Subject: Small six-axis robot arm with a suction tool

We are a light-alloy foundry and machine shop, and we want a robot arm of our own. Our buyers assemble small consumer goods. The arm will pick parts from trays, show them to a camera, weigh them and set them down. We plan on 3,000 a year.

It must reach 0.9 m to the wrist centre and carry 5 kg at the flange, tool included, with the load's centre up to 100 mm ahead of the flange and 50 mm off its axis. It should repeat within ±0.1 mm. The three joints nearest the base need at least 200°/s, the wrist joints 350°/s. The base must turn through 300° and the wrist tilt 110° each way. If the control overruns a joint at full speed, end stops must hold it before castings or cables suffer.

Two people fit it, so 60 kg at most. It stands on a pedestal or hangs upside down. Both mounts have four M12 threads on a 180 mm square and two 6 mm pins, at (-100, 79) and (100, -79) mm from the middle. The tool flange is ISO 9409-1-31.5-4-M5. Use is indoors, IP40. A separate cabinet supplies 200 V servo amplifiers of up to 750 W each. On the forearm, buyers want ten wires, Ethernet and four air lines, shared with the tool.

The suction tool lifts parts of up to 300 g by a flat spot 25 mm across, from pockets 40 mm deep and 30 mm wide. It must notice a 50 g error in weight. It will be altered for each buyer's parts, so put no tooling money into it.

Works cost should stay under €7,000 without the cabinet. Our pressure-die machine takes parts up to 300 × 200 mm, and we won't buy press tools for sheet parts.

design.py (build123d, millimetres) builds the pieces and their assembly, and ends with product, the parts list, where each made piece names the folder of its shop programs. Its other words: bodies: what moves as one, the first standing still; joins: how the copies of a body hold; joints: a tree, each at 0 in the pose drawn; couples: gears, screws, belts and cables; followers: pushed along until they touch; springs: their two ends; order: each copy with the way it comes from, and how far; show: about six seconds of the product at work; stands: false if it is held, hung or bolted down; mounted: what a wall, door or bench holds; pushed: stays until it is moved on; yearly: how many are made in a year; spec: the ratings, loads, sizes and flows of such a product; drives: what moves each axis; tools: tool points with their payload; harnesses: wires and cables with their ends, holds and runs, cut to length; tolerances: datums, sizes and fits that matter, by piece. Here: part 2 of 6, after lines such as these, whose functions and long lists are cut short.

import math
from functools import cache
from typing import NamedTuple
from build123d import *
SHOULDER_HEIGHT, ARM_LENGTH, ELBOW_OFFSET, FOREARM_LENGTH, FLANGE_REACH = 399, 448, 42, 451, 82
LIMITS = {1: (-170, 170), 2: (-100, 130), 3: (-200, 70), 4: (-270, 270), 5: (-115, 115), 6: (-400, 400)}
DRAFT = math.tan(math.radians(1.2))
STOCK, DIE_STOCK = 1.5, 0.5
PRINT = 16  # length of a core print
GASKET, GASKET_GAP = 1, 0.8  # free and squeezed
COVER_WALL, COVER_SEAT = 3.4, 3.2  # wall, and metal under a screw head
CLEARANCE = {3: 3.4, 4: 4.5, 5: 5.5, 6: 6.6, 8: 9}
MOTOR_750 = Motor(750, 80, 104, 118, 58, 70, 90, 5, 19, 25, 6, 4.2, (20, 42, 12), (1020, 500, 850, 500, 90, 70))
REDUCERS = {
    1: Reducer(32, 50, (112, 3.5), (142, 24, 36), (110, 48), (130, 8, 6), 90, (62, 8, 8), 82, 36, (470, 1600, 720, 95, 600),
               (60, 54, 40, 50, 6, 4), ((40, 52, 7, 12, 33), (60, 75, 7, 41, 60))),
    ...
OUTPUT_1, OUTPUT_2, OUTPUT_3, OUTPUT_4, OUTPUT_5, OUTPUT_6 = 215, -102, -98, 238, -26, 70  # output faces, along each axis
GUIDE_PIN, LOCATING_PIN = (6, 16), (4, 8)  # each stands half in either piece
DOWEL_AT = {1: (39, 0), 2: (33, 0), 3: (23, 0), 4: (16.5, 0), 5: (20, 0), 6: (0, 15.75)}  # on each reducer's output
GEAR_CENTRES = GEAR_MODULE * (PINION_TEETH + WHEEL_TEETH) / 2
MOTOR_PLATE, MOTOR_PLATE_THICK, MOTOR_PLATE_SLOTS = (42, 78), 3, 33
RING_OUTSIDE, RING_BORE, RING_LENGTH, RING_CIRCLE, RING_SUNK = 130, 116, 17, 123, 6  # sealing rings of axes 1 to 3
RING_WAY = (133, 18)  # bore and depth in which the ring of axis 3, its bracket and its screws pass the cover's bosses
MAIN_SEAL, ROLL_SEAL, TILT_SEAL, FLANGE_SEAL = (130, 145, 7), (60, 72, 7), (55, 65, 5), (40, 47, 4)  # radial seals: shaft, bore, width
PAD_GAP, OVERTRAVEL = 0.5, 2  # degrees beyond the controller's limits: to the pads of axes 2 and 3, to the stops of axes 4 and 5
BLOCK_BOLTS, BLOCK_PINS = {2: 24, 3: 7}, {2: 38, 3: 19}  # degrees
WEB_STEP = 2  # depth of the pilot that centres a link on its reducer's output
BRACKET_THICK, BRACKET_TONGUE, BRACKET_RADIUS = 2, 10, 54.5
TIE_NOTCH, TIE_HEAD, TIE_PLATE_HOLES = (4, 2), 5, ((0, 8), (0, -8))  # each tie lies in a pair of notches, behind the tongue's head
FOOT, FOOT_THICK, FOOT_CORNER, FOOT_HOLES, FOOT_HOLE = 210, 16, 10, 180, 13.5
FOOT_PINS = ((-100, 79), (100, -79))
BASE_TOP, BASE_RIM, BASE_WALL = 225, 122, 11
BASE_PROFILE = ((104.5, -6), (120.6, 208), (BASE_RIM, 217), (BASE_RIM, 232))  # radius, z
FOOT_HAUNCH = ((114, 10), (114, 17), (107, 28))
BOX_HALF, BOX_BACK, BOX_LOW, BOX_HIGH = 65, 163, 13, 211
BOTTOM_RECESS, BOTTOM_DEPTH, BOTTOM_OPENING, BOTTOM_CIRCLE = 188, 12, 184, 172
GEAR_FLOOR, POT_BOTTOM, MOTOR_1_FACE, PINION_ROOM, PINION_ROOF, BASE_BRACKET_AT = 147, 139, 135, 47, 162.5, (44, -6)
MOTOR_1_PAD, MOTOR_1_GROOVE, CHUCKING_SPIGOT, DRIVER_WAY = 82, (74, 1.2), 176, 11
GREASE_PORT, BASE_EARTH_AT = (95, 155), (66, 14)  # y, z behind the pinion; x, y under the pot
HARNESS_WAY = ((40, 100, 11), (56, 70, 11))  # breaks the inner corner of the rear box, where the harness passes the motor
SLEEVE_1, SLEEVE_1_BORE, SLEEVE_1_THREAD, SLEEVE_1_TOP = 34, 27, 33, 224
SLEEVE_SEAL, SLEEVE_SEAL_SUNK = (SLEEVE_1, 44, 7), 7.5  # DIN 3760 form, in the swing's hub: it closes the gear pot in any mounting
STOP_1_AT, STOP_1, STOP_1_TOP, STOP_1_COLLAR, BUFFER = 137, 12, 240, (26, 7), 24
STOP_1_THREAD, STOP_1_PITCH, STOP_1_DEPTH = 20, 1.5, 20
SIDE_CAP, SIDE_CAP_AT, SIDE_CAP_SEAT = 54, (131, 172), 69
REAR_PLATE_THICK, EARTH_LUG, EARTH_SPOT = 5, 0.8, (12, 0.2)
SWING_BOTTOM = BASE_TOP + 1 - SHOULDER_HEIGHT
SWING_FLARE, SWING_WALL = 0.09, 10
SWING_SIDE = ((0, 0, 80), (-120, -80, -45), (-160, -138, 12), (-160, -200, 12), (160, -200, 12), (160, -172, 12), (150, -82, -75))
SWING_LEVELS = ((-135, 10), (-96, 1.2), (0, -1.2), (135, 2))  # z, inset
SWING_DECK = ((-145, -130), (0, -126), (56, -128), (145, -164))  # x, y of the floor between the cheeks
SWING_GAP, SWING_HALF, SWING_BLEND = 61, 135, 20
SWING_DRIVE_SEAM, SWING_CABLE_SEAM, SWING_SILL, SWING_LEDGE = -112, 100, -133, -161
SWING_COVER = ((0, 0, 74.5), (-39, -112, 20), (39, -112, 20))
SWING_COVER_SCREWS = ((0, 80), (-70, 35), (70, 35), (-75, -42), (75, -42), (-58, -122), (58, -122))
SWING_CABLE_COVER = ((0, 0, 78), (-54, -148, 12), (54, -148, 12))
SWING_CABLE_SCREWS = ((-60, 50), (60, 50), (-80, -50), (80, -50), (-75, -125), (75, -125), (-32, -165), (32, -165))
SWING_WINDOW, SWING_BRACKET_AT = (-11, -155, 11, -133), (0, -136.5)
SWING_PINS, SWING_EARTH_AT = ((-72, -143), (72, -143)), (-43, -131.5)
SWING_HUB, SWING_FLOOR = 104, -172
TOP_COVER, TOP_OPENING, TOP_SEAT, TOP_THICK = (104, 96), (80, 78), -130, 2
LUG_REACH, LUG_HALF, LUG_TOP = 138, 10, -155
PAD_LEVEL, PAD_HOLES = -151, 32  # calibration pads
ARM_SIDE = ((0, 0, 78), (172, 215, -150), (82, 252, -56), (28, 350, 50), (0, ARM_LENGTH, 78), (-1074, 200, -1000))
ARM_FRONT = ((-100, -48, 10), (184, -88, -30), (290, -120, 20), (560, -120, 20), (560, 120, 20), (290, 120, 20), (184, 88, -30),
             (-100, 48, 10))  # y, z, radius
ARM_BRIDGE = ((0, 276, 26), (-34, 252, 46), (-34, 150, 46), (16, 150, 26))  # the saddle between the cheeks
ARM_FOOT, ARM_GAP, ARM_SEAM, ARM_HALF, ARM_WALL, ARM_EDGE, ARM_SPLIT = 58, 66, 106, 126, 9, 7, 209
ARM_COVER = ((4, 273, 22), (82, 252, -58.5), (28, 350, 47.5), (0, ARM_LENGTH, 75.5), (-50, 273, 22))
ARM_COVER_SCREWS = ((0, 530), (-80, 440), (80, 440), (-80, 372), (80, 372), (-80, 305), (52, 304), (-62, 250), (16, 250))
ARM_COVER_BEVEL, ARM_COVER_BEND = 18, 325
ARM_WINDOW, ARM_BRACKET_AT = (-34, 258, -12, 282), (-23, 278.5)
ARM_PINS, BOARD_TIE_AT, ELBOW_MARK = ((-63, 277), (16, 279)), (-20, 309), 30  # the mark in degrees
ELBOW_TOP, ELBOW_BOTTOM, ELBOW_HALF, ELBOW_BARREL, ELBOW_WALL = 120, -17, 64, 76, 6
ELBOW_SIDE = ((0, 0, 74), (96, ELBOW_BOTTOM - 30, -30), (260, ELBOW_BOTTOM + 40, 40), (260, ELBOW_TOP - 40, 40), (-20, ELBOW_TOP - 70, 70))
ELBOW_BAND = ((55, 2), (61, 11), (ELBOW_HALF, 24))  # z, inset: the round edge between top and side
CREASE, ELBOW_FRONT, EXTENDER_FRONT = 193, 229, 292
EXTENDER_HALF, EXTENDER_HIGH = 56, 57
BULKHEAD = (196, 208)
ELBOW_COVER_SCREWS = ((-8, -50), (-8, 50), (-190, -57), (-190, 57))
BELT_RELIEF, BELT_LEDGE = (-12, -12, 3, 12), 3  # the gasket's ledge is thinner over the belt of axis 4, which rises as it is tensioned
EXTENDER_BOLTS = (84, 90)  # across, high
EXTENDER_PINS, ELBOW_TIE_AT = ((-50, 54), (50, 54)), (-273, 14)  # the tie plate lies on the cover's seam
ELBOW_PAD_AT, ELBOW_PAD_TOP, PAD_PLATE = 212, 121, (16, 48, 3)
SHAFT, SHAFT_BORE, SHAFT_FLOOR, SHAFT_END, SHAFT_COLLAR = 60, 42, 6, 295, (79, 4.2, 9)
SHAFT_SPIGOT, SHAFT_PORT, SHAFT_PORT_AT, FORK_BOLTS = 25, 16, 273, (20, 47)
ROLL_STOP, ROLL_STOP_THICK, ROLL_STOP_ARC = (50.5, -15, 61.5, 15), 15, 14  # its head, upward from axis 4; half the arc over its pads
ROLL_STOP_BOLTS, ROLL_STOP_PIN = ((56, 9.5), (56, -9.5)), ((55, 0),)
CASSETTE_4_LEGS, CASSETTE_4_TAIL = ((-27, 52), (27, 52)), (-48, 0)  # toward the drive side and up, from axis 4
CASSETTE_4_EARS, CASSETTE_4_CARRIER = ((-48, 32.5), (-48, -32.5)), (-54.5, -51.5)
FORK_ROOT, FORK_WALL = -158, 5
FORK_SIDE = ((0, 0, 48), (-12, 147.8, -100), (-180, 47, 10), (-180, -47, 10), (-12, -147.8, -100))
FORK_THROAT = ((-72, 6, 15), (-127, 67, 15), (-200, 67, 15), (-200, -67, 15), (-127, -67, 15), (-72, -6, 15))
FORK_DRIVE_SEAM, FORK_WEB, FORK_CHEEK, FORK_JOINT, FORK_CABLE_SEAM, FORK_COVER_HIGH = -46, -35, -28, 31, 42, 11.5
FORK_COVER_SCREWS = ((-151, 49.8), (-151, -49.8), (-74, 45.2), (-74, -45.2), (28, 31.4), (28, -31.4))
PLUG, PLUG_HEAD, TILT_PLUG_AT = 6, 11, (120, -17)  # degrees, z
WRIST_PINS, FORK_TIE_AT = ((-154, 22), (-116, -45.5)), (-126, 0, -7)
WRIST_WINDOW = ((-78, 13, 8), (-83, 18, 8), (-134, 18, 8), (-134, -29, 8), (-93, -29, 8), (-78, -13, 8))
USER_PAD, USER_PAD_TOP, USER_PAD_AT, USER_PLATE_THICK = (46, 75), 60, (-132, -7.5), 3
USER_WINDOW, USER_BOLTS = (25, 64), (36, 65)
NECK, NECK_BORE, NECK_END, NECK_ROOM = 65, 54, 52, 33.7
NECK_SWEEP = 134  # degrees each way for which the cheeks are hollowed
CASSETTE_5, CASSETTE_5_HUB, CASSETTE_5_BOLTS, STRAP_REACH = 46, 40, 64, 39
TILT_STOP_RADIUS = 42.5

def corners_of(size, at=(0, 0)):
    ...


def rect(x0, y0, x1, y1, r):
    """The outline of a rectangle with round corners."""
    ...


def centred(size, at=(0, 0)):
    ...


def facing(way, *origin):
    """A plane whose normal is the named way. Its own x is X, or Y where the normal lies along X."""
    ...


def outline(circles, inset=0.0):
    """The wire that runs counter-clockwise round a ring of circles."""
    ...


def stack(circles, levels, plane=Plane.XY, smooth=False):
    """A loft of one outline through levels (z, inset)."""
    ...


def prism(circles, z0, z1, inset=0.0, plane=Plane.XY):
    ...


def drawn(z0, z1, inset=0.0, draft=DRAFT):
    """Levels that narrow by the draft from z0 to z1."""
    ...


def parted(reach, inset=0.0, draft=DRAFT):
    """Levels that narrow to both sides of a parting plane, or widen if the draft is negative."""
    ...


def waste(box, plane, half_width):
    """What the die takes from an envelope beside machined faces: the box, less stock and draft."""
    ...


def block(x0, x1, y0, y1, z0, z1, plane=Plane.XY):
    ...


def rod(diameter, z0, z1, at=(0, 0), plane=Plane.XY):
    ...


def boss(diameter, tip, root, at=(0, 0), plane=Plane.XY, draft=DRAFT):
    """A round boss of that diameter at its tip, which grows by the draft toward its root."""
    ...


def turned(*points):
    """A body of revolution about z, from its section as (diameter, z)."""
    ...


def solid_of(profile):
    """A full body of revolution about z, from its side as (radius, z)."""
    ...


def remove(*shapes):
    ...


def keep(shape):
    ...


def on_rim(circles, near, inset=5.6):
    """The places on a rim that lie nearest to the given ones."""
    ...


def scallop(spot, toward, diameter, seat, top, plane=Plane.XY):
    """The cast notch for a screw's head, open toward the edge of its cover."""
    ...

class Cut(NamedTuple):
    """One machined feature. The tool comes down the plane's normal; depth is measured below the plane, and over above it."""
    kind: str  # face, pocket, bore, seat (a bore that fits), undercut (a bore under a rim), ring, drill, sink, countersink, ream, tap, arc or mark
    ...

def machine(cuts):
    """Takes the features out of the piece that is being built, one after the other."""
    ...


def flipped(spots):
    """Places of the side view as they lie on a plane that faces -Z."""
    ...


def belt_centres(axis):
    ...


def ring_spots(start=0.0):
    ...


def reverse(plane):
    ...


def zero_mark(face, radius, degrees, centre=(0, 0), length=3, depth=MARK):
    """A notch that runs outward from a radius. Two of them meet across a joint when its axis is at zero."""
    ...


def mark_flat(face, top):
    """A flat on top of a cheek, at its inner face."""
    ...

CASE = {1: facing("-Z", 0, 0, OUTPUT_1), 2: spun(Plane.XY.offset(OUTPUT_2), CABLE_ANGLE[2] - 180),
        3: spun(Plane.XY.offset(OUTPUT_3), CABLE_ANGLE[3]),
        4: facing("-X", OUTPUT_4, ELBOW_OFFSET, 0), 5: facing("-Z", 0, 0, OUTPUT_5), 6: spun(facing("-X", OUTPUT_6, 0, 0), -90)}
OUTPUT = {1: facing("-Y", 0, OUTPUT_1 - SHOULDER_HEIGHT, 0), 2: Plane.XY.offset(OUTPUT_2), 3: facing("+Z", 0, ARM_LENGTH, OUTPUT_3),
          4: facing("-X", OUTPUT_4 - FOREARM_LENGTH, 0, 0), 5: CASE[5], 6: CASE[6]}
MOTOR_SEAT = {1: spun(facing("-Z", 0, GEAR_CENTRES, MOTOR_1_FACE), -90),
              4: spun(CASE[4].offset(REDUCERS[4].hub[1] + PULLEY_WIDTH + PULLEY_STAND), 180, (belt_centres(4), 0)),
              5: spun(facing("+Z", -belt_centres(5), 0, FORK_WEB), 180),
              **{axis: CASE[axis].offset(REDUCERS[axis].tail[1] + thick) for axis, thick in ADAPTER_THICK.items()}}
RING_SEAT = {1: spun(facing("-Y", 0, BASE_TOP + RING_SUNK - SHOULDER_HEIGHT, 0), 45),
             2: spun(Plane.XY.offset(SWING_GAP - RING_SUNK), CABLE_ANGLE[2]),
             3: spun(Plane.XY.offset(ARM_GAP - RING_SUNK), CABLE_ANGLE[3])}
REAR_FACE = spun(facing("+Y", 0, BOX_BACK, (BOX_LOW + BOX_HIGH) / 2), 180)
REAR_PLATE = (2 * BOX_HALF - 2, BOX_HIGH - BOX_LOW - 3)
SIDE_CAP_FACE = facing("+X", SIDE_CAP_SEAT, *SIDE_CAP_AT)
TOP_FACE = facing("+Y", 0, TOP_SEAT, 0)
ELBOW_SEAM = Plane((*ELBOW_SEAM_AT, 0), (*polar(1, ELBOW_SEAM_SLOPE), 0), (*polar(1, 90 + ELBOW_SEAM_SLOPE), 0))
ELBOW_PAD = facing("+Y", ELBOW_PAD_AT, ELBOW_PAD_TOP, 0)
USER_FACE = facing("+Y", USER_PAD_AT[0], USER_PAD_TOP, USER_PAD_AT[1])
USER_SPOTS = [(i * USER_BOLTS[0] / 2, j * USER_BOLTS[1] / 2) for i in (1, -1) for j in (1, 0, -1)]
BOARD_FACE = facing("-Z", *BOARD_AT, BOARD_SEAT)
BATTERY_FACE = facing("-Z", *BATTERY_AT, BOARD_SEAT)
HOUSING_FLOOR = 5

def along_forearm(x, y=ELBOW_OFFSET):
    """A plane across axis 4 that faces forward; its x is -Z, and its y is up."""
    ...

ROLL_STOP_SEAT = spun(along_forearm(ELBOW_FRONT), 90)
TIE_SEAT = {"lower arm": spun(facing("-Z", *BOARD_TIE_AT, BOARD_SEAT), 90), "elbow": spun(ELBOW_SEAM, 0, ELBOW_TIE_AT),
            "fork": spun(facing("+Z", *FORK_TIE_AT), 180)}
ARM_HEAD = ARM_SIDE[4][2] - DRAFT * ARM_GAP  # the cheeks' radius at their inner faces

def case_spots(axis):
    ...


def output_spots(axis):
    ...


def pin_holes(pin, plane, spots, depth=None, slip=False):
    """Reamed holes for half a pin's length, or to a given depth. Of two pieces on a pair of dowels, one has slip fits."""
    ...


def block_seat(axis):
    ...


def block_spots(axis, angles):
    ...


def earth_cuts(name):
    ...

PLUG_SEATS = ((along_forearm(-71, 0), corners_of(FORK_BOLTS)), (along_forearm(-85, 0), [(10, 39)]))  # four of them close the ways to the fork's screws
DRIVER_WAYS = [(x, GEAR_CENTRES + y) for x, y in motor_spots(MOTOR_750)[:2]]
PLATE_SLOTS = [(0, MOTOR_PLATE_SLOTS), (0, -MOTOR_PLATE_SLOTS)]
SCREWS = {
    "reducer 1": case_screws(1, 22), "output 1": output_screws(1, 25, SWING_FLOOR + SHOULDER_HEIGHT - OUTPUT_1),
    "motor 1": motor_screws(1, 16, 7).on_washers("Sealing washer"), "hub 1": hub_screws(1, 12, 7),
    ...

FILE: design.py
# ================================================================ base
@cache
def base_envelope():
    half, r = FOOT / 2, FOOT_CORNER
    plan = ((half - r, half - r - 1, r), (0, half + 1 - r, r), (r - half, half - r - 1, r), (r - half, r + 1 - half, r),
            (0, r - half - 1, r), (half - r, r + 1 - half, r))
    with BuildPart() as foot:
        add(stack(rect(-120, -20, 120, FOOT_THICK + 1.5, 4), parted(120), Plane.YZ))
        add(solid_of(FOOT_HAUNCH))
        keep(prism(plan, -5, 40))
    with BuildPart() as body:
        add(solid_of(BASE_PROFILE))
        add(foot.part)
        # The rear box widens where it runs into the cone.
        add(stack(rect(40, BOX_LOW, BOX_BACK + 15, BOX_HIGH, 6),
                  ((-BOX_HALF, 4), (3 - BOX_HALF, 1.3), (0, 0), (BOX_HALF - 3, 1.3), (BOX_HALF, 4)), Plane.YZ))
        add(stack(rect(*centred((SIDE_CAP + 5, SIDE_CAP + 6), SIDE_CAP_AT), 8), drawn(BOX_HALF - 2, SIDE_CAP_SEAT + 1, 0, 0.2), Plane.YZ))
        for side in (1, -1):
            add(Solid.make_loft([Wire.make_polygon([(side * (BOX_HALF - 4), y + 20, z), (side * (BOX_HALF - 4), y - 16, z),
                    (side * (BOX_HALF + 9), y - 16, z + rise)])
                                 for y, z, rise in ((84, 14, 0), (101, 205, -2))], ruled=True))
            # A narrow rib runs up each side to the zero mark of axis 1.
            add(Solid.make_loft([Wire.make_polygon([(side * (x + dx), dy, z) for dx, dy in ((-2, -7), (1, -2), (1, 2), (-2, 7))])
                                 for x, z in ((105.5, 20), (121.8, 222))], ruled=True))
        remove(waste((-200, BASE_TOP, 200, 300), Plane.YZ, BASE_RIM), waste((-200, -60, 200, 0), Plane.YZ, half),
               waste((BOX_BACK, -40, 260, 260), Plane.YZ, BOX_HALF))
        add(solid_of(((CHUCKING_SPIGOT / 2, BASE_TOP), (CHUCKING_SPIGOT / 2, BASE_TOP + 5.2), (60, BASE_TOP + 5.9))))  # for the first holding; milled off
    return body.part


@cache
def base_core():
    reducer, wall = REDUCERS[1], BASE_WALL
    seat = OUTPUT_1 - reducer.flange[2]
    with BuildPart() as core:
        add(solid_of(((BOTTOM_OPENING / 2, -PRINT), (BOTTOM_OPENING / 2, BOTTOM_DEPTH + 6), (107 - wall, 28),
                      (BASE_RIM - wall - 1, BASE_TOP - 13), (BASE_RIM - wall - 6, BASE_TOP - 8))))
        add(prism(rect(*centred((2 * (BOX_HALF - wall), BOX_HIGH - BOX_LOW - 2 * wall - 2)), 12), -110, -16, plane=REAR_FACE))
        add(prism(rect(*centred((REAR_PLATE[0] - 23, REAR_PLATE[1] - 16)), 12), -20, PRINT, plane=REAR_FACE))
        add(prism(HARNESS_WAY, POT_BOTTOM - 30, POT_BOTTOM + 6))
        remove(boss(STOP_1_THREAD + 14, BOX_HIGH - STOP_1_DEPTH - 2, BOX_HIGH, (0, STOP_1_AT)))
        # The gear pot hangs from the top and holds 60 ml of fluid grease; the motor's pad and the pinion's hood close its rear side.
        remove(solid_of(((58, POT_BOTTOM), (62, POT_BOTTOM + 4), (62, seat - 24), (72, seat - 17), (81, seat - 5), (83, BASE_TOP))))
        remove(prism(rect(*centred((MOTOR_1_PAD, MOTOR_1_PAD), (0, GEAR_CENTRES)), 13), MOTOR_1_FACE - 1, GEAR_FLOOR - 3),
               rod(PINION_ROOM + 12, POT_BOTTOM, PINION_ROOF + 7, (0, GEAR_CENTRES)),
               rod(14, -12, 1, plane=SCREWS["grease port"].seat()),
               prism(((*BASE_EARTH_AT, 8), (45, BASE_EARTH_AT[1], 10)), POT_BOTTOM, POT_BOTTOM + 12))
        remove([prism(((x, y, 7), (1.25 * x, 1.25 * y, 9)), BOTTOM_DEPTH - STOCK, BOTTOM_DEPTH + 15)
                for x, y in SCREWS["bottom cover"].spots])
        add(solid_of(((reducer.tail[0] / 2 - STOCK, GEAR_FLOOR + 1), (reducer.tail[0] / 2 - STOCK, seat + STOCK),
                      (MAIN_SEAL[1] / 2 - 2, seat + STOCK), (MAIN_SEAL[1] / 2 - 2, BASE_TOP + PRINT))))
        add(rod(PINION_ROOM, MOTOR_1_FACE - 5, PINION_ROOF, (0, GEAR_CENTRES)))
        add(rod(26, MOTOR_1_FACE - 5, GEAR_FLOOR + 5))
    return core.part


def base_cuts():
    top, bottom, reducer = Plane.XY.offset(BASE_TOP), facing("-Z", 0, 0, 0), REDUCERS[1]
    seat, pad = Plane.XY.offset(OUTPUT_1 - reducer.flange[2]), facing("-Z", 0, GEAR_CENTRES, MOTOR_1_FACE)
    return [
        Cut("face", "foot", bottom, centred((FOOT + 6, FOOT + 6)), over=4),
        Cut("bore", "recess for the bottom cover", bottom, BOTTOM_RECESS, BOTTOM_DEPTH, cored=154),
        Cut("undercut", "motor pad", pad, MOTOR_750.corner + 3, 0, over=1),
        Cut("undercut", "motor pilot", pad, MOTOR_750.pilot, 3, cored=PINION_ROOM),
        Cut("undercut", "groove for the O-ring", pad, *MOTOR_1_GROOVE, cored=MOTOR_750.pilot),
        Cut("drill", "holes for four M12 bolts", bottom, FOOT_HOLE, FOOT_THICK + 2, corners_of((FOOT_HOLES, FOOT_HOLES))),
        Cut("ream", "locating pin holes", bottom, 6, FOOT_THICK + 3, flipped(FOOT_PINS)),
        SCREWS["bottom cover"].tapped(), SCREWS["base bracket"].tapped(), *earth_cuts("base earth"),
        Cut("face", "top", top, centred((2 * BASE_RIM + 4, 2 * BASE_RIM + 4)), over=6),
        Cut("bore", "room for the reducer's flange", top, reducer.flange[0] + 1, BASE_TOP - seat.origin.Z - STOCK - 1,
            cored=reducer.flange[0] - 2),
        Cut("bore", "seat for the reducer's flange", seat, reducer.flange[0] + 0.6, 0, over=STOCK + 1, cored=reducer.tail[0] - 4),
        Cut("seat", "seal seat", top, MAIN_SEAL[1], MAIN_SEAL[2], cored=reducer.flange[0]),
        Cut("seat", "reducer pilot", seat, reducer.tail[0], 13, cored=reducer.tail[0] - 4),
        Cut("bore", "floor of the gear pot", Plane.XY.offset(GEAR_FLOOR), 88, 0, over=1, cored=26),
        Cut("tap", "thread for the cable sleeve", Plane.XY.offset(GEAR_FLOOR), SLEEVE_1_THREAD, 13, pitch=1.5, cored=26),
        Cut("drill", "ways for the driver", top, DRIVER_WAY, BASE_TOP - GEAR_FLOOR - 1, DRIVER_WAYS),
        SCREWS["motor 1"].sunk(6.5), SCREWS["motor 1"].through(), SCREWS["reducer 1"].tapped(),
        zero_mark(top, BASE_RIM, 0),
        Cut("sink", "seat of the stop pin", Plane.XY.offset(BOX_HIGH - 1), STOP_1_COLLAR[0] + 1, 0, [(0, STOP_1_AT)], 2),
        Cut("tap", "thread for the stop pin", Plane.XY.offset(BOX_HIGH - 1), STOP_1_THREAD, STOP_1_DEPTH + 5, [(0, STOP_1_AT)],
            pitch=STOP_1_PITCH),
        Cut("face", "rear face", REAR_FACE, centred((2 * BOX_HALF + 4, BOX_HIGH - BOX_LOW + 4)), over=3),
        SCREWS["rear plate"].tapped(), SCREWS["grease port"].sunk(1, 11), SCREWS["grease port"].tapped(14),
        Cut("pocket", "seat of the side cap", SIDE_CAP_FACE, (*centred((SIDE_CAP + 6, SIDE_CAP + 6)), 9), over=1),
        SCREWS["side cap"].tapped(17),
    ]


def make_base():
    with BuildPart() as base:
        add(base_envelope())
        remove(base_core())
        machine(base_cuts())
    return base.part


# ================================================================ swing
def swing_cone(inset=0.0):
    """The base's flare, carried on up the swing."""
    return facing("+Y", 0, 0, 0) * solid_of([(BASE_RIM - inset + SWING_FLARE * (y - SWING_BOTTOM), y) for y in (SWING_BOTTOM - 20, 100)])


@cache
def swing_skin():
    with BuildPart() as skin:
        add(stack(SWING_SIDE, SWING_LEVELS))
        keep(swing_cone())
    return skin.part


def swing_gap(grow=0.0):
    """The room between the cheeks. Its floor falls toward the front, and blends into the drive cheek."""
    return Solid.make_loft([Plane.YZ.offset(x) * outline(rect(y, 1 - SWING_GAP - DRAFT * abs(x), 200, 200, SWING_BLEND), -grow)
                            for x, y in SWING_DECK], ruled=True)


def pad_outline(y, r=9):
    return (PAD_HOLES / 2, y, r), (-PAD_HOLES / 2, y, r)


@cache
def swing_envelope():
    with BuildPart() as body:
        add(swing_skin())
        remove(swing_gap())
        # The lug meets the base's stop pin; the pad takes a calibration tool.
        add(stack(rect(SWING_BOTTOM - 10, -LUG_HALF, LUG_TOP, LUG_HALF, 3), ((100, -2), (LUG_REACH, 0)), Plane.YZ))
        add(stack(pad_outline(PAD_LEVEL), ((-118, -3), (-126, 0))))
        remove(waste((SWING_LEDGE, SWING_GAP, 200, 200), Plane.YZ, 108), waste((SWING_SILL, -200, 200, SWING_DRIVE_SEAM), Plane.YZ, 78))
        remove(waste((-260, -200, SWING_BOTTOM, 200), Plane.YZ, LUG_REACH))
        add(OUTPUT[1] * turned((0, WEB_STEP + STOCK + 1), (SWING_HUB, WEB_STEP + 1), (SWING_HUB + 4, -14), (0, -14)))
    return body.part


@cache
def swing_core():
    up, wall = facing("+Y", 0, 0, 0), SWING_WALL
    with BuildPart() as core:
        add(prism(SWING_SIDE, SWING_DRIVE_SEAM + 9, SWING_GAP - 9, wall + 3))
        keep(swing_cone(wall))
        remove(swing_gap(wall), block(-200, 200, -260, SWING_BOTTOM + wall, -200, 200))
        add(prism(SWING_COVER, SWING_DRIVE_SEAM - PRINT, SWING_DRIVE_SEAM + 20, 11))
        remove(rod(176, SWING_DRIVE_SEAM - 5, -40))
        remove(rod(RING_OUTSIDE + 8, SWING_BOTTOM, SWING_BOTTOM + 19, plane=up), prism(rect(*centred(TOP_COVER), 8), -11, 10, -5, TOP_FACE))
        remove([rod(16, SWING_GAP - 20, SWING_GAP, spot) for name in ("swing housing", "swing housing toes")
                for spot in SCREWS[name].spots])
        add(rod(SWING_HUB - 10, SWING_FLOOR + 1, TOP_SEAT - 14, plane=up))
        add(rod(SLEEVE_1 + 4, SWING_FLOOR - 14 - PRINT, SWING_FLOOR + 5, plane=up))
        add(prism(rect(*centred(TOP_OPENING), 20), -20, 1, plane=TOP_FACE))
        add(prism(rect(*centred(TOP_COVER), 8), 0, PRINT, -0.5, TOP_FACE))
        add(prism(rect(*SWING_WINDOW, 8), 30, SWING_GAP + PRINT, -0.5))
    return core.part


def recess_core(axis, diameter, mouth):
    """The room in a drive cheek for the reducer's nose, its dog and the stop block."""
    return rod(diameter, WEB_STEP + STOCK, mouth + PRINT, plane=OUTPUT[axis])


def swing_recess():
    return recess_core(2, REDUCERS[2].flange[0] + 6, -SWING_GAP - OUTPUT_2)


def output_seat_cuts(axis):
    """The web of a drive cheek: pilot and dowel for the reducer's output, holes for the stop block."""
    web, reducer, screws = OUTPUT[axis].offset(WEB_STEP), REDUCERS[axis], SCREWS[f"block {axis}"]
    return [Cut("bore", "web", web, reducer.flange[0] + 2, 0, over=STOCK),
            Cut("seat", "pilot for the reducer's output", web, reducer.output, WEB_STEP),
            from_behind(pin_holes(GUIDE_PIN, web, [DOWEL_AT[axis]], screws.grip + 1), screws.grip),
            from_behind(pin_holes(GUIDE_PIN, block_seat(axis), block_spots(axis, BLOCK_PINS), screws.grip + 1), screws.grip),
            screws.through(), SCREWS[f"output {axis}"].through(over=0)]


def ring_seat_cuts(axis, depth):
    return [Cut("seat", "pilot for the sealing ring", RING_SEAT[axis].offset(depth), RING_OUTSIDE, depth, cored=RING_BORE - 2),
            Cut("tap", "threads for the sealing ring", RING_SEAT[axis], 3, 9, ring_spots())]


def tie_notch(axis):
    """Room in the ring's collar, behind the cable bracket, for a cable tie."""
    return prism(rect(BRACKET_RADIUS - 10, -10, BRACKET_RADIUS + 8, 10, 4), -20, 0, plane=RING_SEAT[axis])


def swing_cuts():
    bottom, joint, hub = facing("-Y", 0, SWING_BOTTOM, 0), Plane.XY.offset(SWING_GAP), OUTPUT[1].offset(WEB_STEP)
    cheek = Plane.XY.offset(1 - SWING_GAP)
    return [
        Cut("face", "hub", hub, centred((SWING_HUB + 4, SWING_HUB + 4)), over=3),
        Cut("seat", "pilot for the reducer's output", hub, REDUCERS[1].output, WEB_STEP, cored=SLEEVE_1),
        Cut("seat", "seal seat", OUTPUT[1], SLEEVE_SEAL[1], SLEEVE_SEAL_SUNK, cored=SLEEVE_1),
        Cut("ring", "underside", bottom, 2 * LUG_REACH + 6, 0, over=4, cored=SWING_HUB + 5),
        Cut("ring", "groove for the sealing ring", bottom, RING_OUTSIDE, RING_SUNK - 1, cored=SWING_HUB + 5),
        ring_seat_cuts(1, 0)[1],
        Cut("drill", "clearance for M8", OUTPUT[1], CLEARANCE[8], 15, output_spots(1)),
        pin_holes(GUIDE_PIN, OUTPUT[1], [DOWEL_AT[1]]), zero_mark(bottom, BASE_RIM, -90),
        Cut("pocket", "seat of the cover", facing("-Z", 0, 0, SWING_DRIVE_SEAM), (-100, -95, 100, -SWING_SILL, 11), over=20, cored=3),
        Cut("pocket", "seat of the cable housing", joint, (-130, SWING_LEDGE, 130, -115, 11), over=66, cored=4),
        *output_seat_cuts(2), pin_holes(LOCATING_PIN, joint, SWING_PINS),
        Cut("drill", "room for the earth screw's tip", joint, CLEARANCE[4], 1.5, [SWING_EARTH_AT]),
        mark_flat(cheek, SWING_SIDE[0][2]), zero_mark(cheek, SWING_SIDE[0][2] - 1, 90),
        SCREWS["swing cover"].tapped(12), SCREWS["swing housing"].tapped(), SCREWS["swing housing toes"].tapped(),
        Cut("tap", "threads for the calibration tool", facing("-Z", 0, 0, -126), 5, 5, flipped(c[:2] for c in pad_outline(PAD_LEVEL))),
        Cut("sink", "pilot for the calibration tool", facing("-Z", 0, PAD_LEVEL, -126), 10, 3),
        SCREWS["top cover"].tapped(13), SCREWS["output 1"].sunk(1, 16),
    ]


def make_swing():
    with BuildPart() as swing:
        add(swing_envelope())
        remove(swing_core(), swing_recess())
        machine(swing_cuts())
    return swing.part


def cable_room(cover, spots, face, seam, centre):
    """The hollow of a cable housing, open toward its cover, with the collar of the seal and the screw bosses."""
    with BuildPart() as room:
        add(stack(cover, drawn(seam + 2, face + HOUSING_FLOOR, 4)))
        remove(boss(MAIN_SEAL[1] + 12, face + MAIN_SEAL[2] + 2, face, centre, draft=0.3))
        add(boss(MAIN_SEAL[1] - 11, face - 2, face + 12, centre, draft=2 * DRAFT))
        remove([boss(8.4, seam + 3, face - 3, spot) for spot in spots])
    return room.part


@cache
def swing_housing_blank():
    with BuildPart() as housing:
        add(swing_skin())
        keep(stack(rect(-200, SWING_LEDGE + 0.2, 200, 200, 5), drawn(SWING_GAP - DIE_STOCK, SWING_CABLE_SEAM + DIE_STOCK)))
        remove(cable_room(SWING_CABLE_COVER, SCREWS["swing cable cover"].spots, SWING_GAP, SWING_CABLE_SEAM, (0, 0)))
        remove(stack(rect(*SWING_WINDOW, 8), drawn(SWING_GAP + HOUSING_FLOOR + 1, SWING_GAP - 2, 0, 3 * DRAFT)))
        remove([scallop((x, y), (2 * x, y - 70), 12, SWING_GAP + 7, SWING_CABLE_SEAM + 2) for x, y in SCREWS["swing housing toes"].spots])
    return housing.part


def cable_housing_cuts(face, seam, centre, box, pins):
    """The dowel holes are made in one holding with the seal's seat, and so centre it on its axis."""
    inner = facing("-Z", 0, 0, face)
    return [Cut("face", "joint face", inner, (box[0], -box[3], box[2], -box[1]), over=DIE_STOCK),
            pin_holes(LOCATING_PIN, inner, flipped(pins), HOUSING_FLOOR + 1, slip=True),
            Cut("seat", "seal seat", inner, MAIN_SEAL[1], MAIN_SEAL[2], flipped([centre]), cored=MAIN_SEAL[1] - 18),
            Cut("face", "gasket face", Plane.XY.offset(seam), box, over=DIE_STOCK)]


def swing_housing_cuts():
    lug_seat, lug_thread = earth_cuts("swing earth")
    return [*cable_housing_cuts(SWING_GAP, SWING_CABLE_SEAM, (0, 0), (-115, -163, 115, 82), SWING_PINS), SCREWS["swing cable cover"].tapped(),
            lug_seat, from_behind(lug_thread, HOUSING_FLOOR - EARTH_SPOT[1]),
            from_behind(SCREWS["swing housing"].through(), HOUSING_FLOOR), from_behind(SCREWS["swing housing toes"].through(), 7),
            *(from_behind(SCREWS[name].tapped(7), HOUSING_FLOOR) for name in ("swing bracket", "guard plate"))]


def from_behind(cut, thick):
    """The same through holes, made from the other face of a wall."""
    return cut._replace(plane=reverse(cut.plane.offset(-thick)), spots=flipped(cut.spots))


def make_swing_cable_housing():
    with BuildPart() as housing:
        add(swing_housing_blank())
        machine(swing_housing_cuts())
    return housing.part


def cover_blank(outside, inside, spots, toward, seam, notch=9):
    """A die-cast side cover: a shell with a notch, and a boss behind it, for each screw."""
    side = math.copysign(1, seam)
    with BuildPart() as room:
        add(inside)
        remove([scallop(spot, way, notch + 5, seam - side * 2, seam + side * 70) for spot, way in zip(spots, toward)])
    with BuildPart() as cover:
        add(outside)
        remove(room.part)
        remove([scallop(spot, way, notch, seam + side * (GASKET_GAP + COVER_SEAT), seam + side * 70) for spot, way in zip(spots, toward)])
    return cover.part


def cover_cuts(name, box):
    """A cover is faced on its rim, and drilled from that side."""
    screws = SCREWS[name]
    holes = from_behind(screws.through(COVER_SEAT), COVER_SEAT)
    return [Cut("face", "gasket face", holes.plane, box if holes.plane.z_dir.Z > 0 else (box[0], -box[3], box[2], -box[1]), over=DIE_STOCK),
            holes]


RIM = GASKET_GAP - DIE_STOCK  # a cover's cast rim, above the seam


@cache
def swing_cover_blank():
    seam = SWING_DRIVE_SEAM
    front = ((-10, 500 - SWING_HALF, 500), (100, 500 - SWING_HALF, 500), (100, 900, 20), (-700, 900, 20), (-700, -45, 20))  # the face leans in toward the skirt
    bodies = []
    for wall, start in ((0, RIM), (COVER_WALL, -1)):
        with BuildPart() as body:
            add(stack(SWING_COVER, drawn(seam - start, -SWING_HALF - 1, wall, 0.26)))
            keep(prism(front, -100, 100, wall, Plane.YZ))
            fillet([edge for edge in body.edges() if edge.bounding_box().max.Z < seam - 4 and edge.bounding_box().size.X < 125], 6 - wall)
        bodies.append(body.part)
    return cover_blank(*bodies, on_rim(SWING_COVER, SWING_COVER_SCREWS), on_rim(SWING_COVER, SWING_COVER_SCREWS, 0), seam)


def swing_cover_cuts():
    return cover_cuts("swing cover", (-77, -135, 77, 77))


@cache
def make_swing_cover():
    with BuildPart() as cover:
        add(swing_cover_blank())
        machine(swing_cover_cuts())
    return cover.part


@cache
def swing_cable_cover_blank():
    seam, bodies = SWING_CABLE_SEAM, []
    for wall, start in ((0, RIM), (COVER_WALL, -1)):
        with BuildPart() as body:
            add(stack(SWING_CABLE_COVER, drawn(seam + start, SWING_HALF - wall, wall, 0.18)))
            keep(swing_cone(wall))
            if not wall:
                add(stack(pad_outline(PAD_LEVEL + 8), ((120, -2), (126, 0))))
        bodies.append(body.part)
    return cover_blank(*bodies, on_rim(SWING_CABLE_COVER, SWING_CABLE_SCREWS), on_rim(SWING_CABLE_COVER, SWING_CABLE_SCREWS, 0), seam)


def swing_cable_cover_cuts():
    return [*cover_cuts("swing cable cover", (-80, -162, 80, 80)),
            Cut("sink", "seats for the calibration tool", Plane.XY.offset(126), 8, 1.5, [c[:2] for c in pad_outline(PAD_LEVEL + 8)])]


@cache
def make_swing_cable_cover():
    with BuildPart() as cover:
        add(swing_cable_cover_blank())
        machine(swing_cable_cover_cuts())
    return cover.part


# ================================================================ lower arm
@cache
def arm_skin(inset=0.0):
    """Straight at the back, scooped at the front to clear the swing, and spreading into a fork."""
    with BuildPart() as skin:
        add(stack(ARM_SIDE, parted(150, inset)))
        keep(prism(ARM_FRONT, -100, 100, inset, Plane.YZ))
        sides = [edge for face in skin.faces() if abs(face.normal_at().Z) > 0.5 for edge in face.edges()]
        fillet([edge for edge in sides if sides.count(edge) == 1], ARM_EDGE - inset / 2)
    return skin.part


def arm_gap(grow=0.0, lean=0.0):
    """The room between the cheeks, above the saddle."""
    with BuildPart() as gap:
        add(block(-120, 120, 240 - grow, 560, -ARM_GAP - grow, 150))
        remove(stack(ARM_BRIDGE, ((-80, grow - 16), (-50, grow - 2), (160, grow + 2.4 + 210 * lean))))
    return gap.part


@cache
def arm_envelope():
    with BuildPart() as body:
        add(arm_skin())
        remove(block(-100, 100, 100, 600, ARM_GAP + STOCK, 200), block(-100, 100, 100, 600, -200, -ARM_SEAM - STOCK))
        remove(arm_gap())
    return body.part

@cache
def arm_core():
    reducer, head = REDUCERS[2], (0, ARM_LENGTH)
    with BuildPart() as core:
        add(arm_skin(ARM_WALL))
        keep(block(-100, 100, -100, 600, 9 - ARM_SEAM, ARM_GAP - 9))
        remove(arm_gap(ARM_WALL))
        add(prism(ARM_COVER, -ARM_SEAM - PRINT, 12 - ARM_SEAM, 6))
        remove(boss(REDUCERS[3].flange[0] + 18, -60, -ARM_SEAM - PRINT - 1, head))
        remove([rod(12, -ARM_SEAM - STOCK, 15 - ARM_SEAM, spot) for spot in SCREWS["arm cable cover"].spots])
        remove([rod(13, ARM_GAP - 17, ARM_GAP, spot) for spot in SCREWS["arm housing"].spots])
        remove([rod(7, 1, -14, spot, BOARD_FACE) for spot in SCREWS["board"].spots],
               [rod(9, 1, -14, spot, BATTERY_FACE) for spot in SCREWS["battery"].spots],
               [rod(7, 1, -14, spot, TIE_SEAT["lower arm"]) for spot in TIE_PLATE_HOLES])
        # Collars for the reducer and for the sealing ring.
        remove(turned((0, -60), (150, -60), (150, -46), (138, -34), (reducer.tail[0] + 12, -27), (0, -27)),
               turned((0, 60), (148, 60), (148, 51), (132, 43), (0, 43)))
        add(rod(reducer.tail[0] - 2 * STOCK, -ARM_FOOT - PRINT, 0))
        add([rod(RING_BORE, 0, ARM_FOOT + PRINT), tie_notch(2)])
    return core.part


def arm_recess():
    return recess_core(3, REDUCERS[3].flange[0] + 6, -ARM_GAP - OUTPUT_3)


def reducer_seat_cuts(axis, face):
    """The seat of a drive unit in the side of the link that carries it."""
    reducer = REDUCERS[axis]
    seat = reverse(CASE[axis].offset(reducer.flange[2]))
    return [Cut("bore", "seat for the reducer's flange", seat, reducer.flange[0] + 2, 0, over=face + seat.origin.Z,
                cored=reducer.tail[0] - 4),
            Cut("seat", "reducer pilot", seat, reducer.tail[0], 26, cored=reducer.tail[0] - 4),
            SCREWS[f"dog {axis}"]._replace(spots=flipped(case_spots(axis))).tapped()]


def arm_cuts():
    cheek = Plane.XY.offset(-ARM_GAP)
    return [
        Cut("face", "gasket face", facing("-Z", 0, 0, -ARM_SEAM), (-80, -528, 80, -240), over=STOCK),
        *reducer_seat_cuts(2, ARM_FOOT), *output_seat_cuts(3), SCREWS["arm cover"].tapped(),
        Cut("sink", "seats of the board", BOARD_FACE, 8, 0, SCREWS["board"].spots, 1),
        Cut("sink", "seats of the battery", BATTERY_FACE, 9.5, 0, SCREWS["battery"].spots, 1),
        Cut("sink", "seats of the tie plate", TIE_SEAT["lower arm"], 8, 0, TIE_PLATE_HOLES, 1),
        SCREWS["board"].tapped(), SCREWS["battery"].tapped(), SCREWS["lower arm tie plate"].tapped(),
        zero_mark(facing("-Z", 0, 0, -ARM_FOOT), SWING_SIDE[0][2], -90, length=10, depth=1),
        Cut("face", "seat of the cable housing", Plane.XY.offset(ARM_GAP), (-80, 200, 36, 306), over=STOCK),
        *ring_seat_cuts(2, ARM_FOOT + RING_SUNK - SWING_GAP), SCREWS["arm housing"].tapped(),
        Cut("pocket", "window for the harness", Plane.XY.offset(ARM_GAP), (*ARM_WINDOW, 8), 18),
        pin_holes(LOCATING_PIN, Plane.XY.offset(ARM_GAP), ARM_PINS),
        mark_flat(cheek, ARM_LENGTH + ARM_HEAD), zero_mark(cheek, ARM_HEAD, ELBOW_MARK, (0, ARM_LENGTH)),
    ]


def make_lower_arm():
    with BuildPart() as arm:
        add(arm_envelope())
        remove(arm_core(), arm_recess())
        machine(arm_cuts())
    return arm.part


@cache
def arm_housing_blank():
    with BuildPart() as wedge:  # the pointed lower end is hollowed from the joint face
        add(stack(rect(-67, ARM_SPLIT + 6, 15, 251, 5), drawn(ARM_GAP - 2, ARM_SEAM, 0, 2 * DRAFT)))
        keep(prism(ARM_FRONT, -100, 100, 5, Plane.YZ))
    with BuildPart() as housing:
        add(arm_skin())
        keep(stack(rect(-200, ARM_SPLIT, 200, 600, 5), drawn(ARM_GAP - DIE_STOCK, ARM_SEAM + DIE_STOCK)))
        remove(cable_room(ARM_COVER, SCREWS["arm cable cover"].spots, ARM_GAP, ARM_SEAM, (0, ARM_LENGTH)), wedge.part)
        remove(stack(rect(*ARM_WINDOW, 8), drawn(ARM_GAP + HOUSING_FLOOR + 1, ARM_GAP - 2, 0, 3 * DRAFT)))
    return housing.part


def arm_housing_cuts():
    return [*cable_housing_cuts(ARM_GAP, ARM_SEAM, (0, ARM_LENGTH), (-80, ARM_SPLIT - 2, 80, 528), ARM_PINS),
            Cut("bore", "way for the sealing ring", facing("-Z", 0, ARM_LENGTH, ARM_GAP), *RING_WAY, cored=RING_OUTSIDE - 2),
            mark_flat(facing("-Z", 0, 0, ARM_GAP), -ARM_LENGTH - ARM_HEAD), SCREWS["arm cable cover"].tapped(),
            SCREWS["arm housing"].through(), from_behind(SCREWS["lower arm bracket"].tapped(7), HOUSING_FLOOR)]


def make_arm_cable_housing():
    with BuildPart() as housing:
        add(arm_housing_blank())
        machine(arm_housing_cuts())
    return housing.part


@cache
def arm_cable_cover_blank():
    front = ((ARM_COVER_BEND, ARM_HALF - 200, 200), (ARM_COVER_BEND, -200, 200), (600, -200, 200), (600, ARM_HALF - 200, 200))  # the face rolls in at its lower end
    bodies = []
    for wall, start in ((0, RIM), (COVER_WALL, -1)):
        levels = ((ARM_SEAM + start, wall), (ARM_SEAM + 11 - wall / 2, wall + 6),
                  (ARM_HALF + 1 - wall * 0.8, wall / 2 + ARM_COVER_BEVEL + 1))
        with BuildPart() as body:
            add(stack(ARM_COVER, levels, smooth=True))
            keep(prism(front, -100, 100, wall, Plane.YZ))
        bodies.append(body.part)
    return cover_blank(*bodies, on_rim(ARM_COVER, ARM_COVER_SCREWS), on_rim(ARM_COVER, ARM_COVER_SCREWS, 0), ARM_SEAM)


def arm_cover_blank():
    return arm_cable_cover_blank().mirror(Plane.XY)


def arm_cover_cuts(name):
    return cover_cuts(name, (-78, 249, 78, 526))


@cache
def make_arm_cable_cover():
    with BuildPart() as cover:
        add(arm_cable_cover_blank())
        machine(arm_cover_cuts("arm cable cover"))
    return cover.part


def make_arm_cover():
    with BuildPart() as cover:
        add(arm_cover_blank())
        machine(arm_cover_cuts("arm cover"))
    return cover.part


# ================================================================ elbow housing, cover and extender
def nose_section(x, inset=0.0):
    """The forearm's section ahead of the crease: a low ridge above and below, flat sides, round edges."""
    share = (x - CREASE) / (EXTENDER_FRONT - CREASE)
    top = ELBOW_TOP + share * (ELBOW_OFFSET + EXTENDER_HIGH - ELBOW_TOP) - inset
    bottom = ELBOW_BOTTOM + share * (ELBOW_OFFSET - EXTENDER_HIGH - ELBOW_BOTTOM) + inset
    less, edges = share * (ELBOW_HALF - EXTENDER_HALF) + inset, []
    for side in (1, -1):
        upper, lower = ([Vector(x, y + way * drop, side * (z - less)) for z, drop in ELBOW_BAND] for y, way in ((top, -1), (bottom, 1)))
        edges += [Edge.make_line((x, top, 0), upper[0]), Edge.make_three_point_arc(*upper), Edge.make_line(upper[2], lower[2]),
                  Edge.make_three_point_arc(*lower[::-1]), Edge.make_line(lower[0], (x, bottom, 0))]
    return Wire(edges)


def nose(x0, x1, inset=0.0):
    return Solid.make_loft([nose_section(x0, inset), nose_section(x1, inset)], ruled=True)


@cache
def elbow_skin(inset=0.0):
    """The housing behind the crease: the nose's edge, swept round the side outline."""
    path, top = outline(ELBOW_SIDE, ELBOW_BAND[2][1] + inset), ELBOW_TOP - inset
    left, right = ([Vector(ELBOW_SIDE[3][0], top - drop, side * (z - inset)) for z, drop in ELBOW_BAND] for side in (1, -1))
    ridge = Vector(ELBOW_SIDE[3][0], top, 0)
    edge = Wire([Edge.make_three_point_arc(*left[::-1]), Edge.make_line(left[0], ridge), Edge.make_line(ridge, right[0]),
                 Edge.make_three_point_arc(*right), Edge.make_line(right[2], left[2])])
    with BuildPart() as skin:
        sweep(Face(edge), path)
        extrude(Face(path), ELBOW_HALF - inset, both=True)
        split(bisect_by=Plane.YZ.offset(CREASE), keep=Keep.BOTTOM)
    return skin.part


SEAM_SIDE = Plane(ELBOW_SEAM.origin, ELBOW_SEAM.x_dir, (0, 0, 1))  # the side view, turned to the cover's seam


@cache
def elbow_envelope():
    with BuildPart() as body:
        add(elbow_skin())
        add(nose(CREASE, ELBOW_FRONT + 5))
        add(solid_of(((ELBOW_BARREL - 3, -ELBOW_HALF - 0.2), (ELBOW_BARREL - 1.3, 1.5 - ELBOW_HALF), (ELBOW_BARREL, 0),
                      (ELBOW_BARREL - 1.3, ELBOW_HALF - 1.5), (ELBOW_BARREL - 3, ELBOW_HALF + 0.2))))
        add(stack([(y, x, r + 1) for x, y, r in pad_outline(0)], ((-9, -4), (3, 0)), ELBOW_PAD))
        remove(waste((-400, 0, 0, 200), SEAM_SIDE, ELBOW_HALF), waste((ELBOW_FRONT, -100, 300, 200), Plane.XY, ELBOW_HALF),
               waste((150, ELBOW_PAD_TOP, 300, 200), Plane.XY, 28))
    return body.part


@cache
def elbow_core():
    reducer = REDUCERS[3]
    with BuildPart() as core:
        add(elbow_skin(ELBOW_WALL))
        add(nose(CREASE, BULKHEAD[0], ELBOW_WALL))
        add(rod(2 * (ELBOW_BARREL - 7), ELBOW_WALL + 1 - ELBOW_HALF, ELBOW_HALF - ELBOW_WALL - 1))
        remove(block(-400, 100, -100, 100, -5, 200, ELBOW_SEAM))
        add(prism(rect(-268, -52, -7, 52, 20), -8, PRINT, plane=ELBOW_SEAM))
        add(prism(rect(*BELT_RELIEF, 4), -8, -BELT_LEDGE, plane=ELBOW_SEAM))
        remove([rod(13, -15, 4, spot, ELBOW_SEAM) for spot in ELBOW_COVER_SCREWS])
        remove(turned((0, -70), (122, -70), (122, -52), (108, -40), (reducer.tail[0] + 10, -33), (0, -33)),
               turned((0, 70), (142, 70), (142, 55), (132, 48), (0, 48)))
        remove([rod(12, 1 - MOTOR_PLATE_THICK, -32, spot, MOTOR_SEAT[4]) for spot in PLATE_SLOTS])
        add(rod(reducer.tail[0] - 2 * STOCK, -ELBOW_HALF - PRINT, 0))
        add([rod(RING_BORE, 0, ELBOW_HALF + PRINT), tie_notch(3)])
        # The chamber ahead of the bulkhead.
        with BuildPart():
            add(nose(BULKHEAD[1] + 1, ELBOW_FRONT + PRINT, ELBOW_WALL))
            remove([prism(((x, y, 6), (1.4 * x, 1.4 * y, 9)), -30, 4, plane=along_forearm(ELBOW_FRONT))
                    for x, y in corners_of(EXTENDER_BOLTS)])
            remove([rod(11, -14, 0, spot, ELBOW_PAD) for spot in SCREWS["pad plate"].spots])
            remove(prism(rect(*ROLL_STOP[:2], 80, ROLL_STOP[3], 5), -30, 4, plane=ROLL_STOP_SEAT))
        add(rod(REDUCERS[4].tail[0] - 2 * STOCK, -20, 5, plane=along_forearm(BULKHEAD[1])))
        add(prism(rect(*centred((14, 52), CASSETTE_4_TAIL), 4), -20, 5, plane=along_forearm(BULKHEAD[1])))
    return core.part


def elbow_cuts():
    seat = along_forearm(BULKHEAD[1])
    plate = facing("+Y", *(MOTOR_SEAT[4].offset(-MOTOR_PLATE_THICK).origin - Vector(0, 7)))
    return [
        *reducer_seat_cuts(3, ELBOW_HALF + 1), *ring_seat_cuts(3, ELBOW_HALF + 0.2 + RING_SUNK - ARM_GAP),
        zero_mark(facing("-Z", 0, 0, -ELBOW_HALF), ELBOW_BARREL + 2, -ELBOW_MARK, length=10, depth=1),
        Cut("face", "front", along_forearm(ELBOW_FRONT), (-64, -62, 64, 76), over=3),
        Cut("bore", "seat for the reducer's flange", seat, REDUCERS[4].flange[0] + 2, 0, over=1, cored=REDUCERS[4].tail[0] - 4),
        Cut("seat", "reducer pilot", seat, REDUCERS[4].tail[0], 13, cored=REDUCERS[4].tail[0] - 4),
        Cut("sink", "seats for the cassette", seat, 10, 0, CASSETTE_4_LEGS + CASSETTE_4_EARS, 1),
        SCREWS["reducer 4"].tapped(14), SCREWS["cassette 4"].tapped(14), SCREWS["cassette tail"].tapped(14),
        SCREWS["extender"].tapped(), SCREWS["roll stop"].tapped(),
        pin_holes(GUIDE_PIN, ROLL_STOP_SEAT, ROLL_STOP_PIN), pin_holes(LOCATING_PIN, along_forearm(ELBOW_FRONT), EXTENDER_PINS),
        Cut("pocket", "ends of the motor plate's posts", plate, (-14, -46, 0, 46, 5.5), over=14), SCREWS["plate 4"].tapped(),
        Cut("pocket", "gasket face", ELBOW_SEAM, (-300, -80, 0, 80, 11), over=10), SCREWS["elbow cover"].tapped(),
        SCREWS["elbow tie plate"].tapped(7),
        Cut("face", "pad", ELBOW_PAD, centred((26, 60)), over=2), SCREWS["pad plate"].tapped(),
    ]


def make_elbow_housing():
    with BuildPart() as housing:
        add(elbow_envelope())
        remove(elbow_core())
        machine(elbow_cuts())
    return housing.part


@cache
def elbow_cover_blank():
    """A wedge, drawn on its seam."""
    bodies = []
    for wall, start in ((0, RIM), (COVER_WALL, -1)):
        with BuildPart() as body:
            add(ELBOW_SEAM.to_local_coords(elbow_skin(wall)))
            keep(stack(rect(-320, 0.1 - ELBOW_HALF, -0.5 - 3 * wall, ELBOW_HALF - 0.1, 6), drawn(start, 90, wall)))
        bodies.append(body.part)
    return cover_blank(*bodies, ELBOW_COVER_SCREWS, [(x + 10 * (x > -20), 1.2 * y) for x, y in ELBOW_COVER_SCREWS], 0)


def elbow_cover_cuts():
    rim = facing("-Z", 0, 0, GASKET_GAP)
    return [Cut("face", "gasket face", rim, (-290, -66, 2, 66), over=DIE_STOCK),
            Cut("drill", "clearance for M4", rim, CLEARANCE[4], COVER_SEAT + 1, ELBOW_COVER_SCREWS)]


@cache
def make_elbow_cover():
    with BuildPart() as cover:
        add(elbow_cover_blank())
        machine(elbow_cover_cuts())
    return cover.part


@cache
def extender_blank():
    front = along_forearm(EXTENDER_FRONT)
    with BuildPart() as room:
        add(nose(ELBOW_FRONT - 2, EXTENDER_FRONT - 4, 4))
        remove(boss(ROLL_SEAL[1] + 8, -ROLL_SEAL[2] - 2, 0, plane=front, draft=0.2))  # cast solid, under the riser
        remove([stack(((x, y, 6), (1.4 * x, 1.4 * y, 6)), drawn(-70, 0, 0, -1.5 * DRAFT), front) for x, y in corners_of(EXTENDER_BOLTS)])
    with BuildPart() as extender:
        add(nose(ELBOW_FRONT - DIE_STOCK, EXTENDER_FRONT + DIE_STOCK))
        remove(room.part)
        remove([boss(10, ELBOW_FRONT + SCREWS["extender"].grip - EXTENDER_FRONT, 2, spot, front) for spot in corners_of(EXTENDER_BOLTS)])
    return extender.part


def extender_cuts():
    front = along_forearm(EXTENDER_FRONT)
    return [Cut("face", "joint face", reverse(along_forearm(ELBOW_FRONT)), (-64, -76, 64, 62), over=DIE_STOCK),
            from_behind(SCREWS["extender"].through(), SCREWS["extender"].grip),
            pin_holes(LOCATING_PIN, reverse(along_forearm(ELBOW_FRONT)), flipped(EXTENDER_PINS), slip=True),
            Cut("face", "front", front, centred((118, 118)), over=DIE_STOCK), zero_mark(front, EXTENDER_HIGH, 90),
            Cut("bore", "way for the shaft", front, ROLL_SEAL[0] + 4, ROLL_SEAL[2] + 3),
            Cut("seat", "seal seat", front, ROLL_SEAL[1], ROLL_SEAL[2], cored=ROLL_SEAL[0] + 3)]


def make_extender():
    with BuildPart() as extender:
        add(extender_blank())
        machine(extender_cuts())
    return extender.part


# ================================================================ wrist
def fork_slice(levels, inset=0.0, root=0.0):
    """The fork's side outline between levels, cut off square at its root."""
    with BuildPart() as body:
        add(stack(FORK_SIDE, [(z, more + inset) for z, more in levels]))
        keep(stack(rect(FORK_ROOT + root, -100, 100, 100, 5), levels))
    return body.part


def neck_scoops(side, grow=0.0):
    """The hollows, above and below, in which the tilt unit's neck passes a cheek; they reach beyond the stop of axis 5."""
    section = [(-70, 26), (23 + 2 * grow, 26), (9 + grow / 3, NECK_ROOM + grow), (-70, NECK_ROOM + grow)]
    with BuildPart() as scoops:
        for up in (1, -1):
            add(Solid.extrude(Face(Wire.make_polygon([(0, up * y, side * z) for y, z in section])), (85, 0, 0)).rotate(Axis.Z,
                    up * NECK_SWEEP))
        remove(boss(2 * (FORK_SIDE[0][2] + 0.3 - grow), side * 25, side * 40, draft=DRAFT if not grow else -DRAFT))
    return scoops.part


@cache
def fork_blank():
    levels = ((FORK_DRIVE_SEAM - DIE_STOCK, 0.1), (-NECK_ROOM, -0.2), (FORK_JOINT + DIE_STOCK, 1))
    with BuildPart() as throat:  # the tilt unit swings here
        add(block(-150, 100, -100, 100, FORK_CHEEK + DIE_STOCK, 50))
        remove(stack(FORK_THROAT, drawn(FORK_CHEEK, 51)))
    with BuildPart() as room:  # for the motor and the wiring
        add(fork_slice(drawn(FORK_JOINT + 2, FORK_CHEEK + DIE_STOCK), FORK_WALL, 8))
        keep(stack(FORK_THROAT, drawn(FORK_JOINT + 3, FORK_CHEEK - 2, 6.2)))
        remove([stack(((x, y, 4), (x + (x + 105) / 5, 1.2 * y, 5)), drawn(FORK_JOINT + 3, FORK_CHEEK - 2, 0, -DRAFT))
                for x, y in (*SCREWS["wrist housing"].spots, WRIST_PINS[1])])
        remove(stack([(x, y, 4) for x, y in TIE_PLATE_HOLES], drawn(1, -25, 0, -2 * DRAFT), TIE_SEAT["fork"]))
    with BuildPart() as belt_room:
        add(fork_slice(drawn(FORK_DRIVE_SEAM - 2, FORK_WEB - DIE_STOCK, 0, 2 * DRAFT), 4, 4))
        remove([boss(7.4, FORK_DRIVE_SEAM - 3, FORK_WEB, spot) for spot in FORK_COVER_SCREWS], neck_scoops(-1, 4))
    with BuildPart() as fork:
        add(fork_slice(levels, 0, -1.2))
        x0, _, x1, _ = centred(USER_PAD, USER_PAD_AT)
        add(stack(rect(x0 - 1, 48, x1 + 1, USER_PAD_TOP + 1.2, 1.5), levels))
        remove(throat.part, room.part, belt_room.part, neck_scoops(-1))
        remove(boss(REDUCERS[5].nose[0] - 2, FORK_CHEEK + 1, FORK_WEB - 1, draft=2 * DRAFT))
        remove(stack(rect(*centred((43.6, 48), (-belt_centres(5) - 0.8, -2)), 3),
                     drawn(FORK_CHEEK + DIE_STOCK, FORK_WEB - 1, 0, -2 * DRAFT)))
    return fork.part


def fork_cuts():
    seam, web, root = facing("-Z", 0, 0, FORK_DRIVE_SEAM), facing("-Z", 0, 0, FORK_WEB), reverse(along_forearm(FORK_ROOT, 0))
    swing = LIMITS[5][1] + OVERTRAVEL
    return [
        Cut("face", "gasket face", seam, (-162, -64, 50, 58), over=DIE_STOCK),
        Cut("bore", "seat for the reducer's flange", web, REDUCERS[5].flange[0] + 0.6, 0, over=11, cored=REDUCERS[5].nose[0] - 4),
        Cut("seat", "reducer pilot", web, REDUCERS[5].nose[0], 8, cored=REDUCERS[5].nose[0] - 4),
        Cut("pocket", "seat of the motor plate", web, (*centred((MOTOR_PLATE[0] + 6, MOTOR_PLATE[1] + 2), (-belt_centres(5), 0)), 5.5),
            over=1),
        SCREWS["reducer 5"].tapped(9), SCREWS["plate 5"].tapped(9), SCREWS["belt cover"].tapped(),
        Cut("face", "joint face", Plane.XY.offset(FORK_JOINT), (-162, -58, -54, 64), over=DIE_STOCK), SCREWS["wrist housing"].tapped(),
        pin_holes(LOCATING_PIN, Plane.XY.offset(FORK_JOINT), WRIST_PINS),
        Cut("pocket", "seat of the tie plate", TIE_SEAT["fork"], (-7, -15, 7, 15, 5.5), over=1), SCREWS["fork tie plate"].tapped(),
        Cut("pocket", "seats of the shaft's screws", Plane.XY.offset(FORK_JOINT), (FORK_ROOT + 8, -36, FORK_ROOT + 26, 36, 8.5),
            FORK_JOINT + FORK_BOLTS[0] / 2 + 5),
        Cut("bore", "inner face of the cheek", Plane.XY.offset(FORK_CHEEK), 2 * FORK_SIDE[0][2] + 2, 0, over=DIE_STOCK,
            cored=REDUCERS[5].nose[0] - 4),
        Cut("arc", "groove for the stop pin", Plane.XY.offset(FORK_CHEEK), (TILT_STOP_RADIUS, 5, 180 - swing, 180 + swing), 3.5),
        zero_mark(Plane.XY.offset(FORK_CHEEK), FORK_SIDE[0][2] + 0.3, 90),
        Cut("face", "root", root, (-36, -64, 50, 58), over=2), zero_mark(root, EXTENDER_HIGH - 1.5, -90, length=6, depth=2.5),
        Cut("seat", "pilot for the shaft", root, SHAFT, SHAFT_END - FOREARM_LENGTH - FORK_ROOT),
        Cut("bore", "way for the hoses and wires", root, 34, 12),
        from_behind(SCREWS["fork"].through(10), 8),
        *(Cut("sink", "seats of the plugs", seat, PLUG_HEAD + 1, 0, spots, 16) for seat, spots in PLUG_SEATS),
        *(Cut("drill", "holes for the plugs", seat, PLUG, 13, spots) for seat, spots in PLUG_SEATS),
        Cut("face", "pad for the user plate", USER_FACE, centred((USER_PAD[0] + 6, USER_PAD[1] + 6)), over=2),
        Cut("pocket", "window under the user plate", USER_FACE, (*centred(USER_WINDOW), 5.5), 32),
        SCREWS["user plate"]._replace(spots=USER_SPOTS).tapped(),
    ]


def make_fork():
    with BuildPart() as fork:
        add(fork_blank())
        machine(fork_cuts())
    return fork.part


@cache
def wrist_housing_blank():
    floor = FORK_JOINT + 3
    with BuildPart() as room:
        add(fork_slice(drawn(FORK_CABLE_SEAM + 2, floor, 0, 2 * DRAFT), 4.5, 4.5))
        remove(boss(TILT_SEAL[1] + 6, FORK_JOINT + TILT_SEAL[2] + 1.5, floor - 1, draft=0.2),
               stack(rect(STRAP_REACH - 5, -2.6, 50, 2.6, 1), drawn(FORK_CABLE_SEAM + 3, floor - 1, 0, -2 * DRAFT)))
        remove([boss(8, FORK_CABLE_SEAM + 3, floor - 1, spot, draft=2 * DRAFT) for spot in FORK_COVER_SCREWS], neck_scoops(1, 2.5))
        remove([boss(7.5, floor + 5, floor - 1, spot, draft=2 * DRAFT) for spot in WRIST_PINS])
        add(boss(TILT_SEAL[0] + 3, FORK_JOINT - 2, FORK_CABLE_SEAM, draft=2 * DRAFT))
        add(stack(WRIST_WINDOW, drawn(floor + 1, FORK_JOINT - 2, 0, 3 * DRAFT)))
    with BuildPart() as housing:
        add(fork_slice(drawn(FORK_JOINT - DIE_STOCK, FORK_CABLE_SEAM + DIE_STOCK, 0.2)))
        remove(room.part, neck_scoops(1))
    return housing.part


def wrist_housing_cuts():
    inner, box = facing("-Z", 0, 0, FORK_JOINT), (-160, -58, 50, 58)
    return [Cut("face", "joint face", inner, box, over=DIE_STOCK), pin_holes(LOCATING_PIN, inner, flipped(WRIST_PINS), slip=True),
            Cut("seat", "seal seat", inner, TILT_SEAL[1], TILT_SEAL[2], cored=TILT_SEAL[0] + 2),
            Cut("face", "gasket face", Plane.XY.offset(FORK_CABLE_SEAM), box, over=DIE_STOCK),
            SCREWS["wrist housing"].through(), SCREWS["wrist cover"].tapped(), SCREWS["strap"].tapped()]


def make_wrist_cable_housing():
    with BuildPart() as housing:
        add(wrist_housing_blank())
        machine(wrist_housing_cuts())
    return housing.part
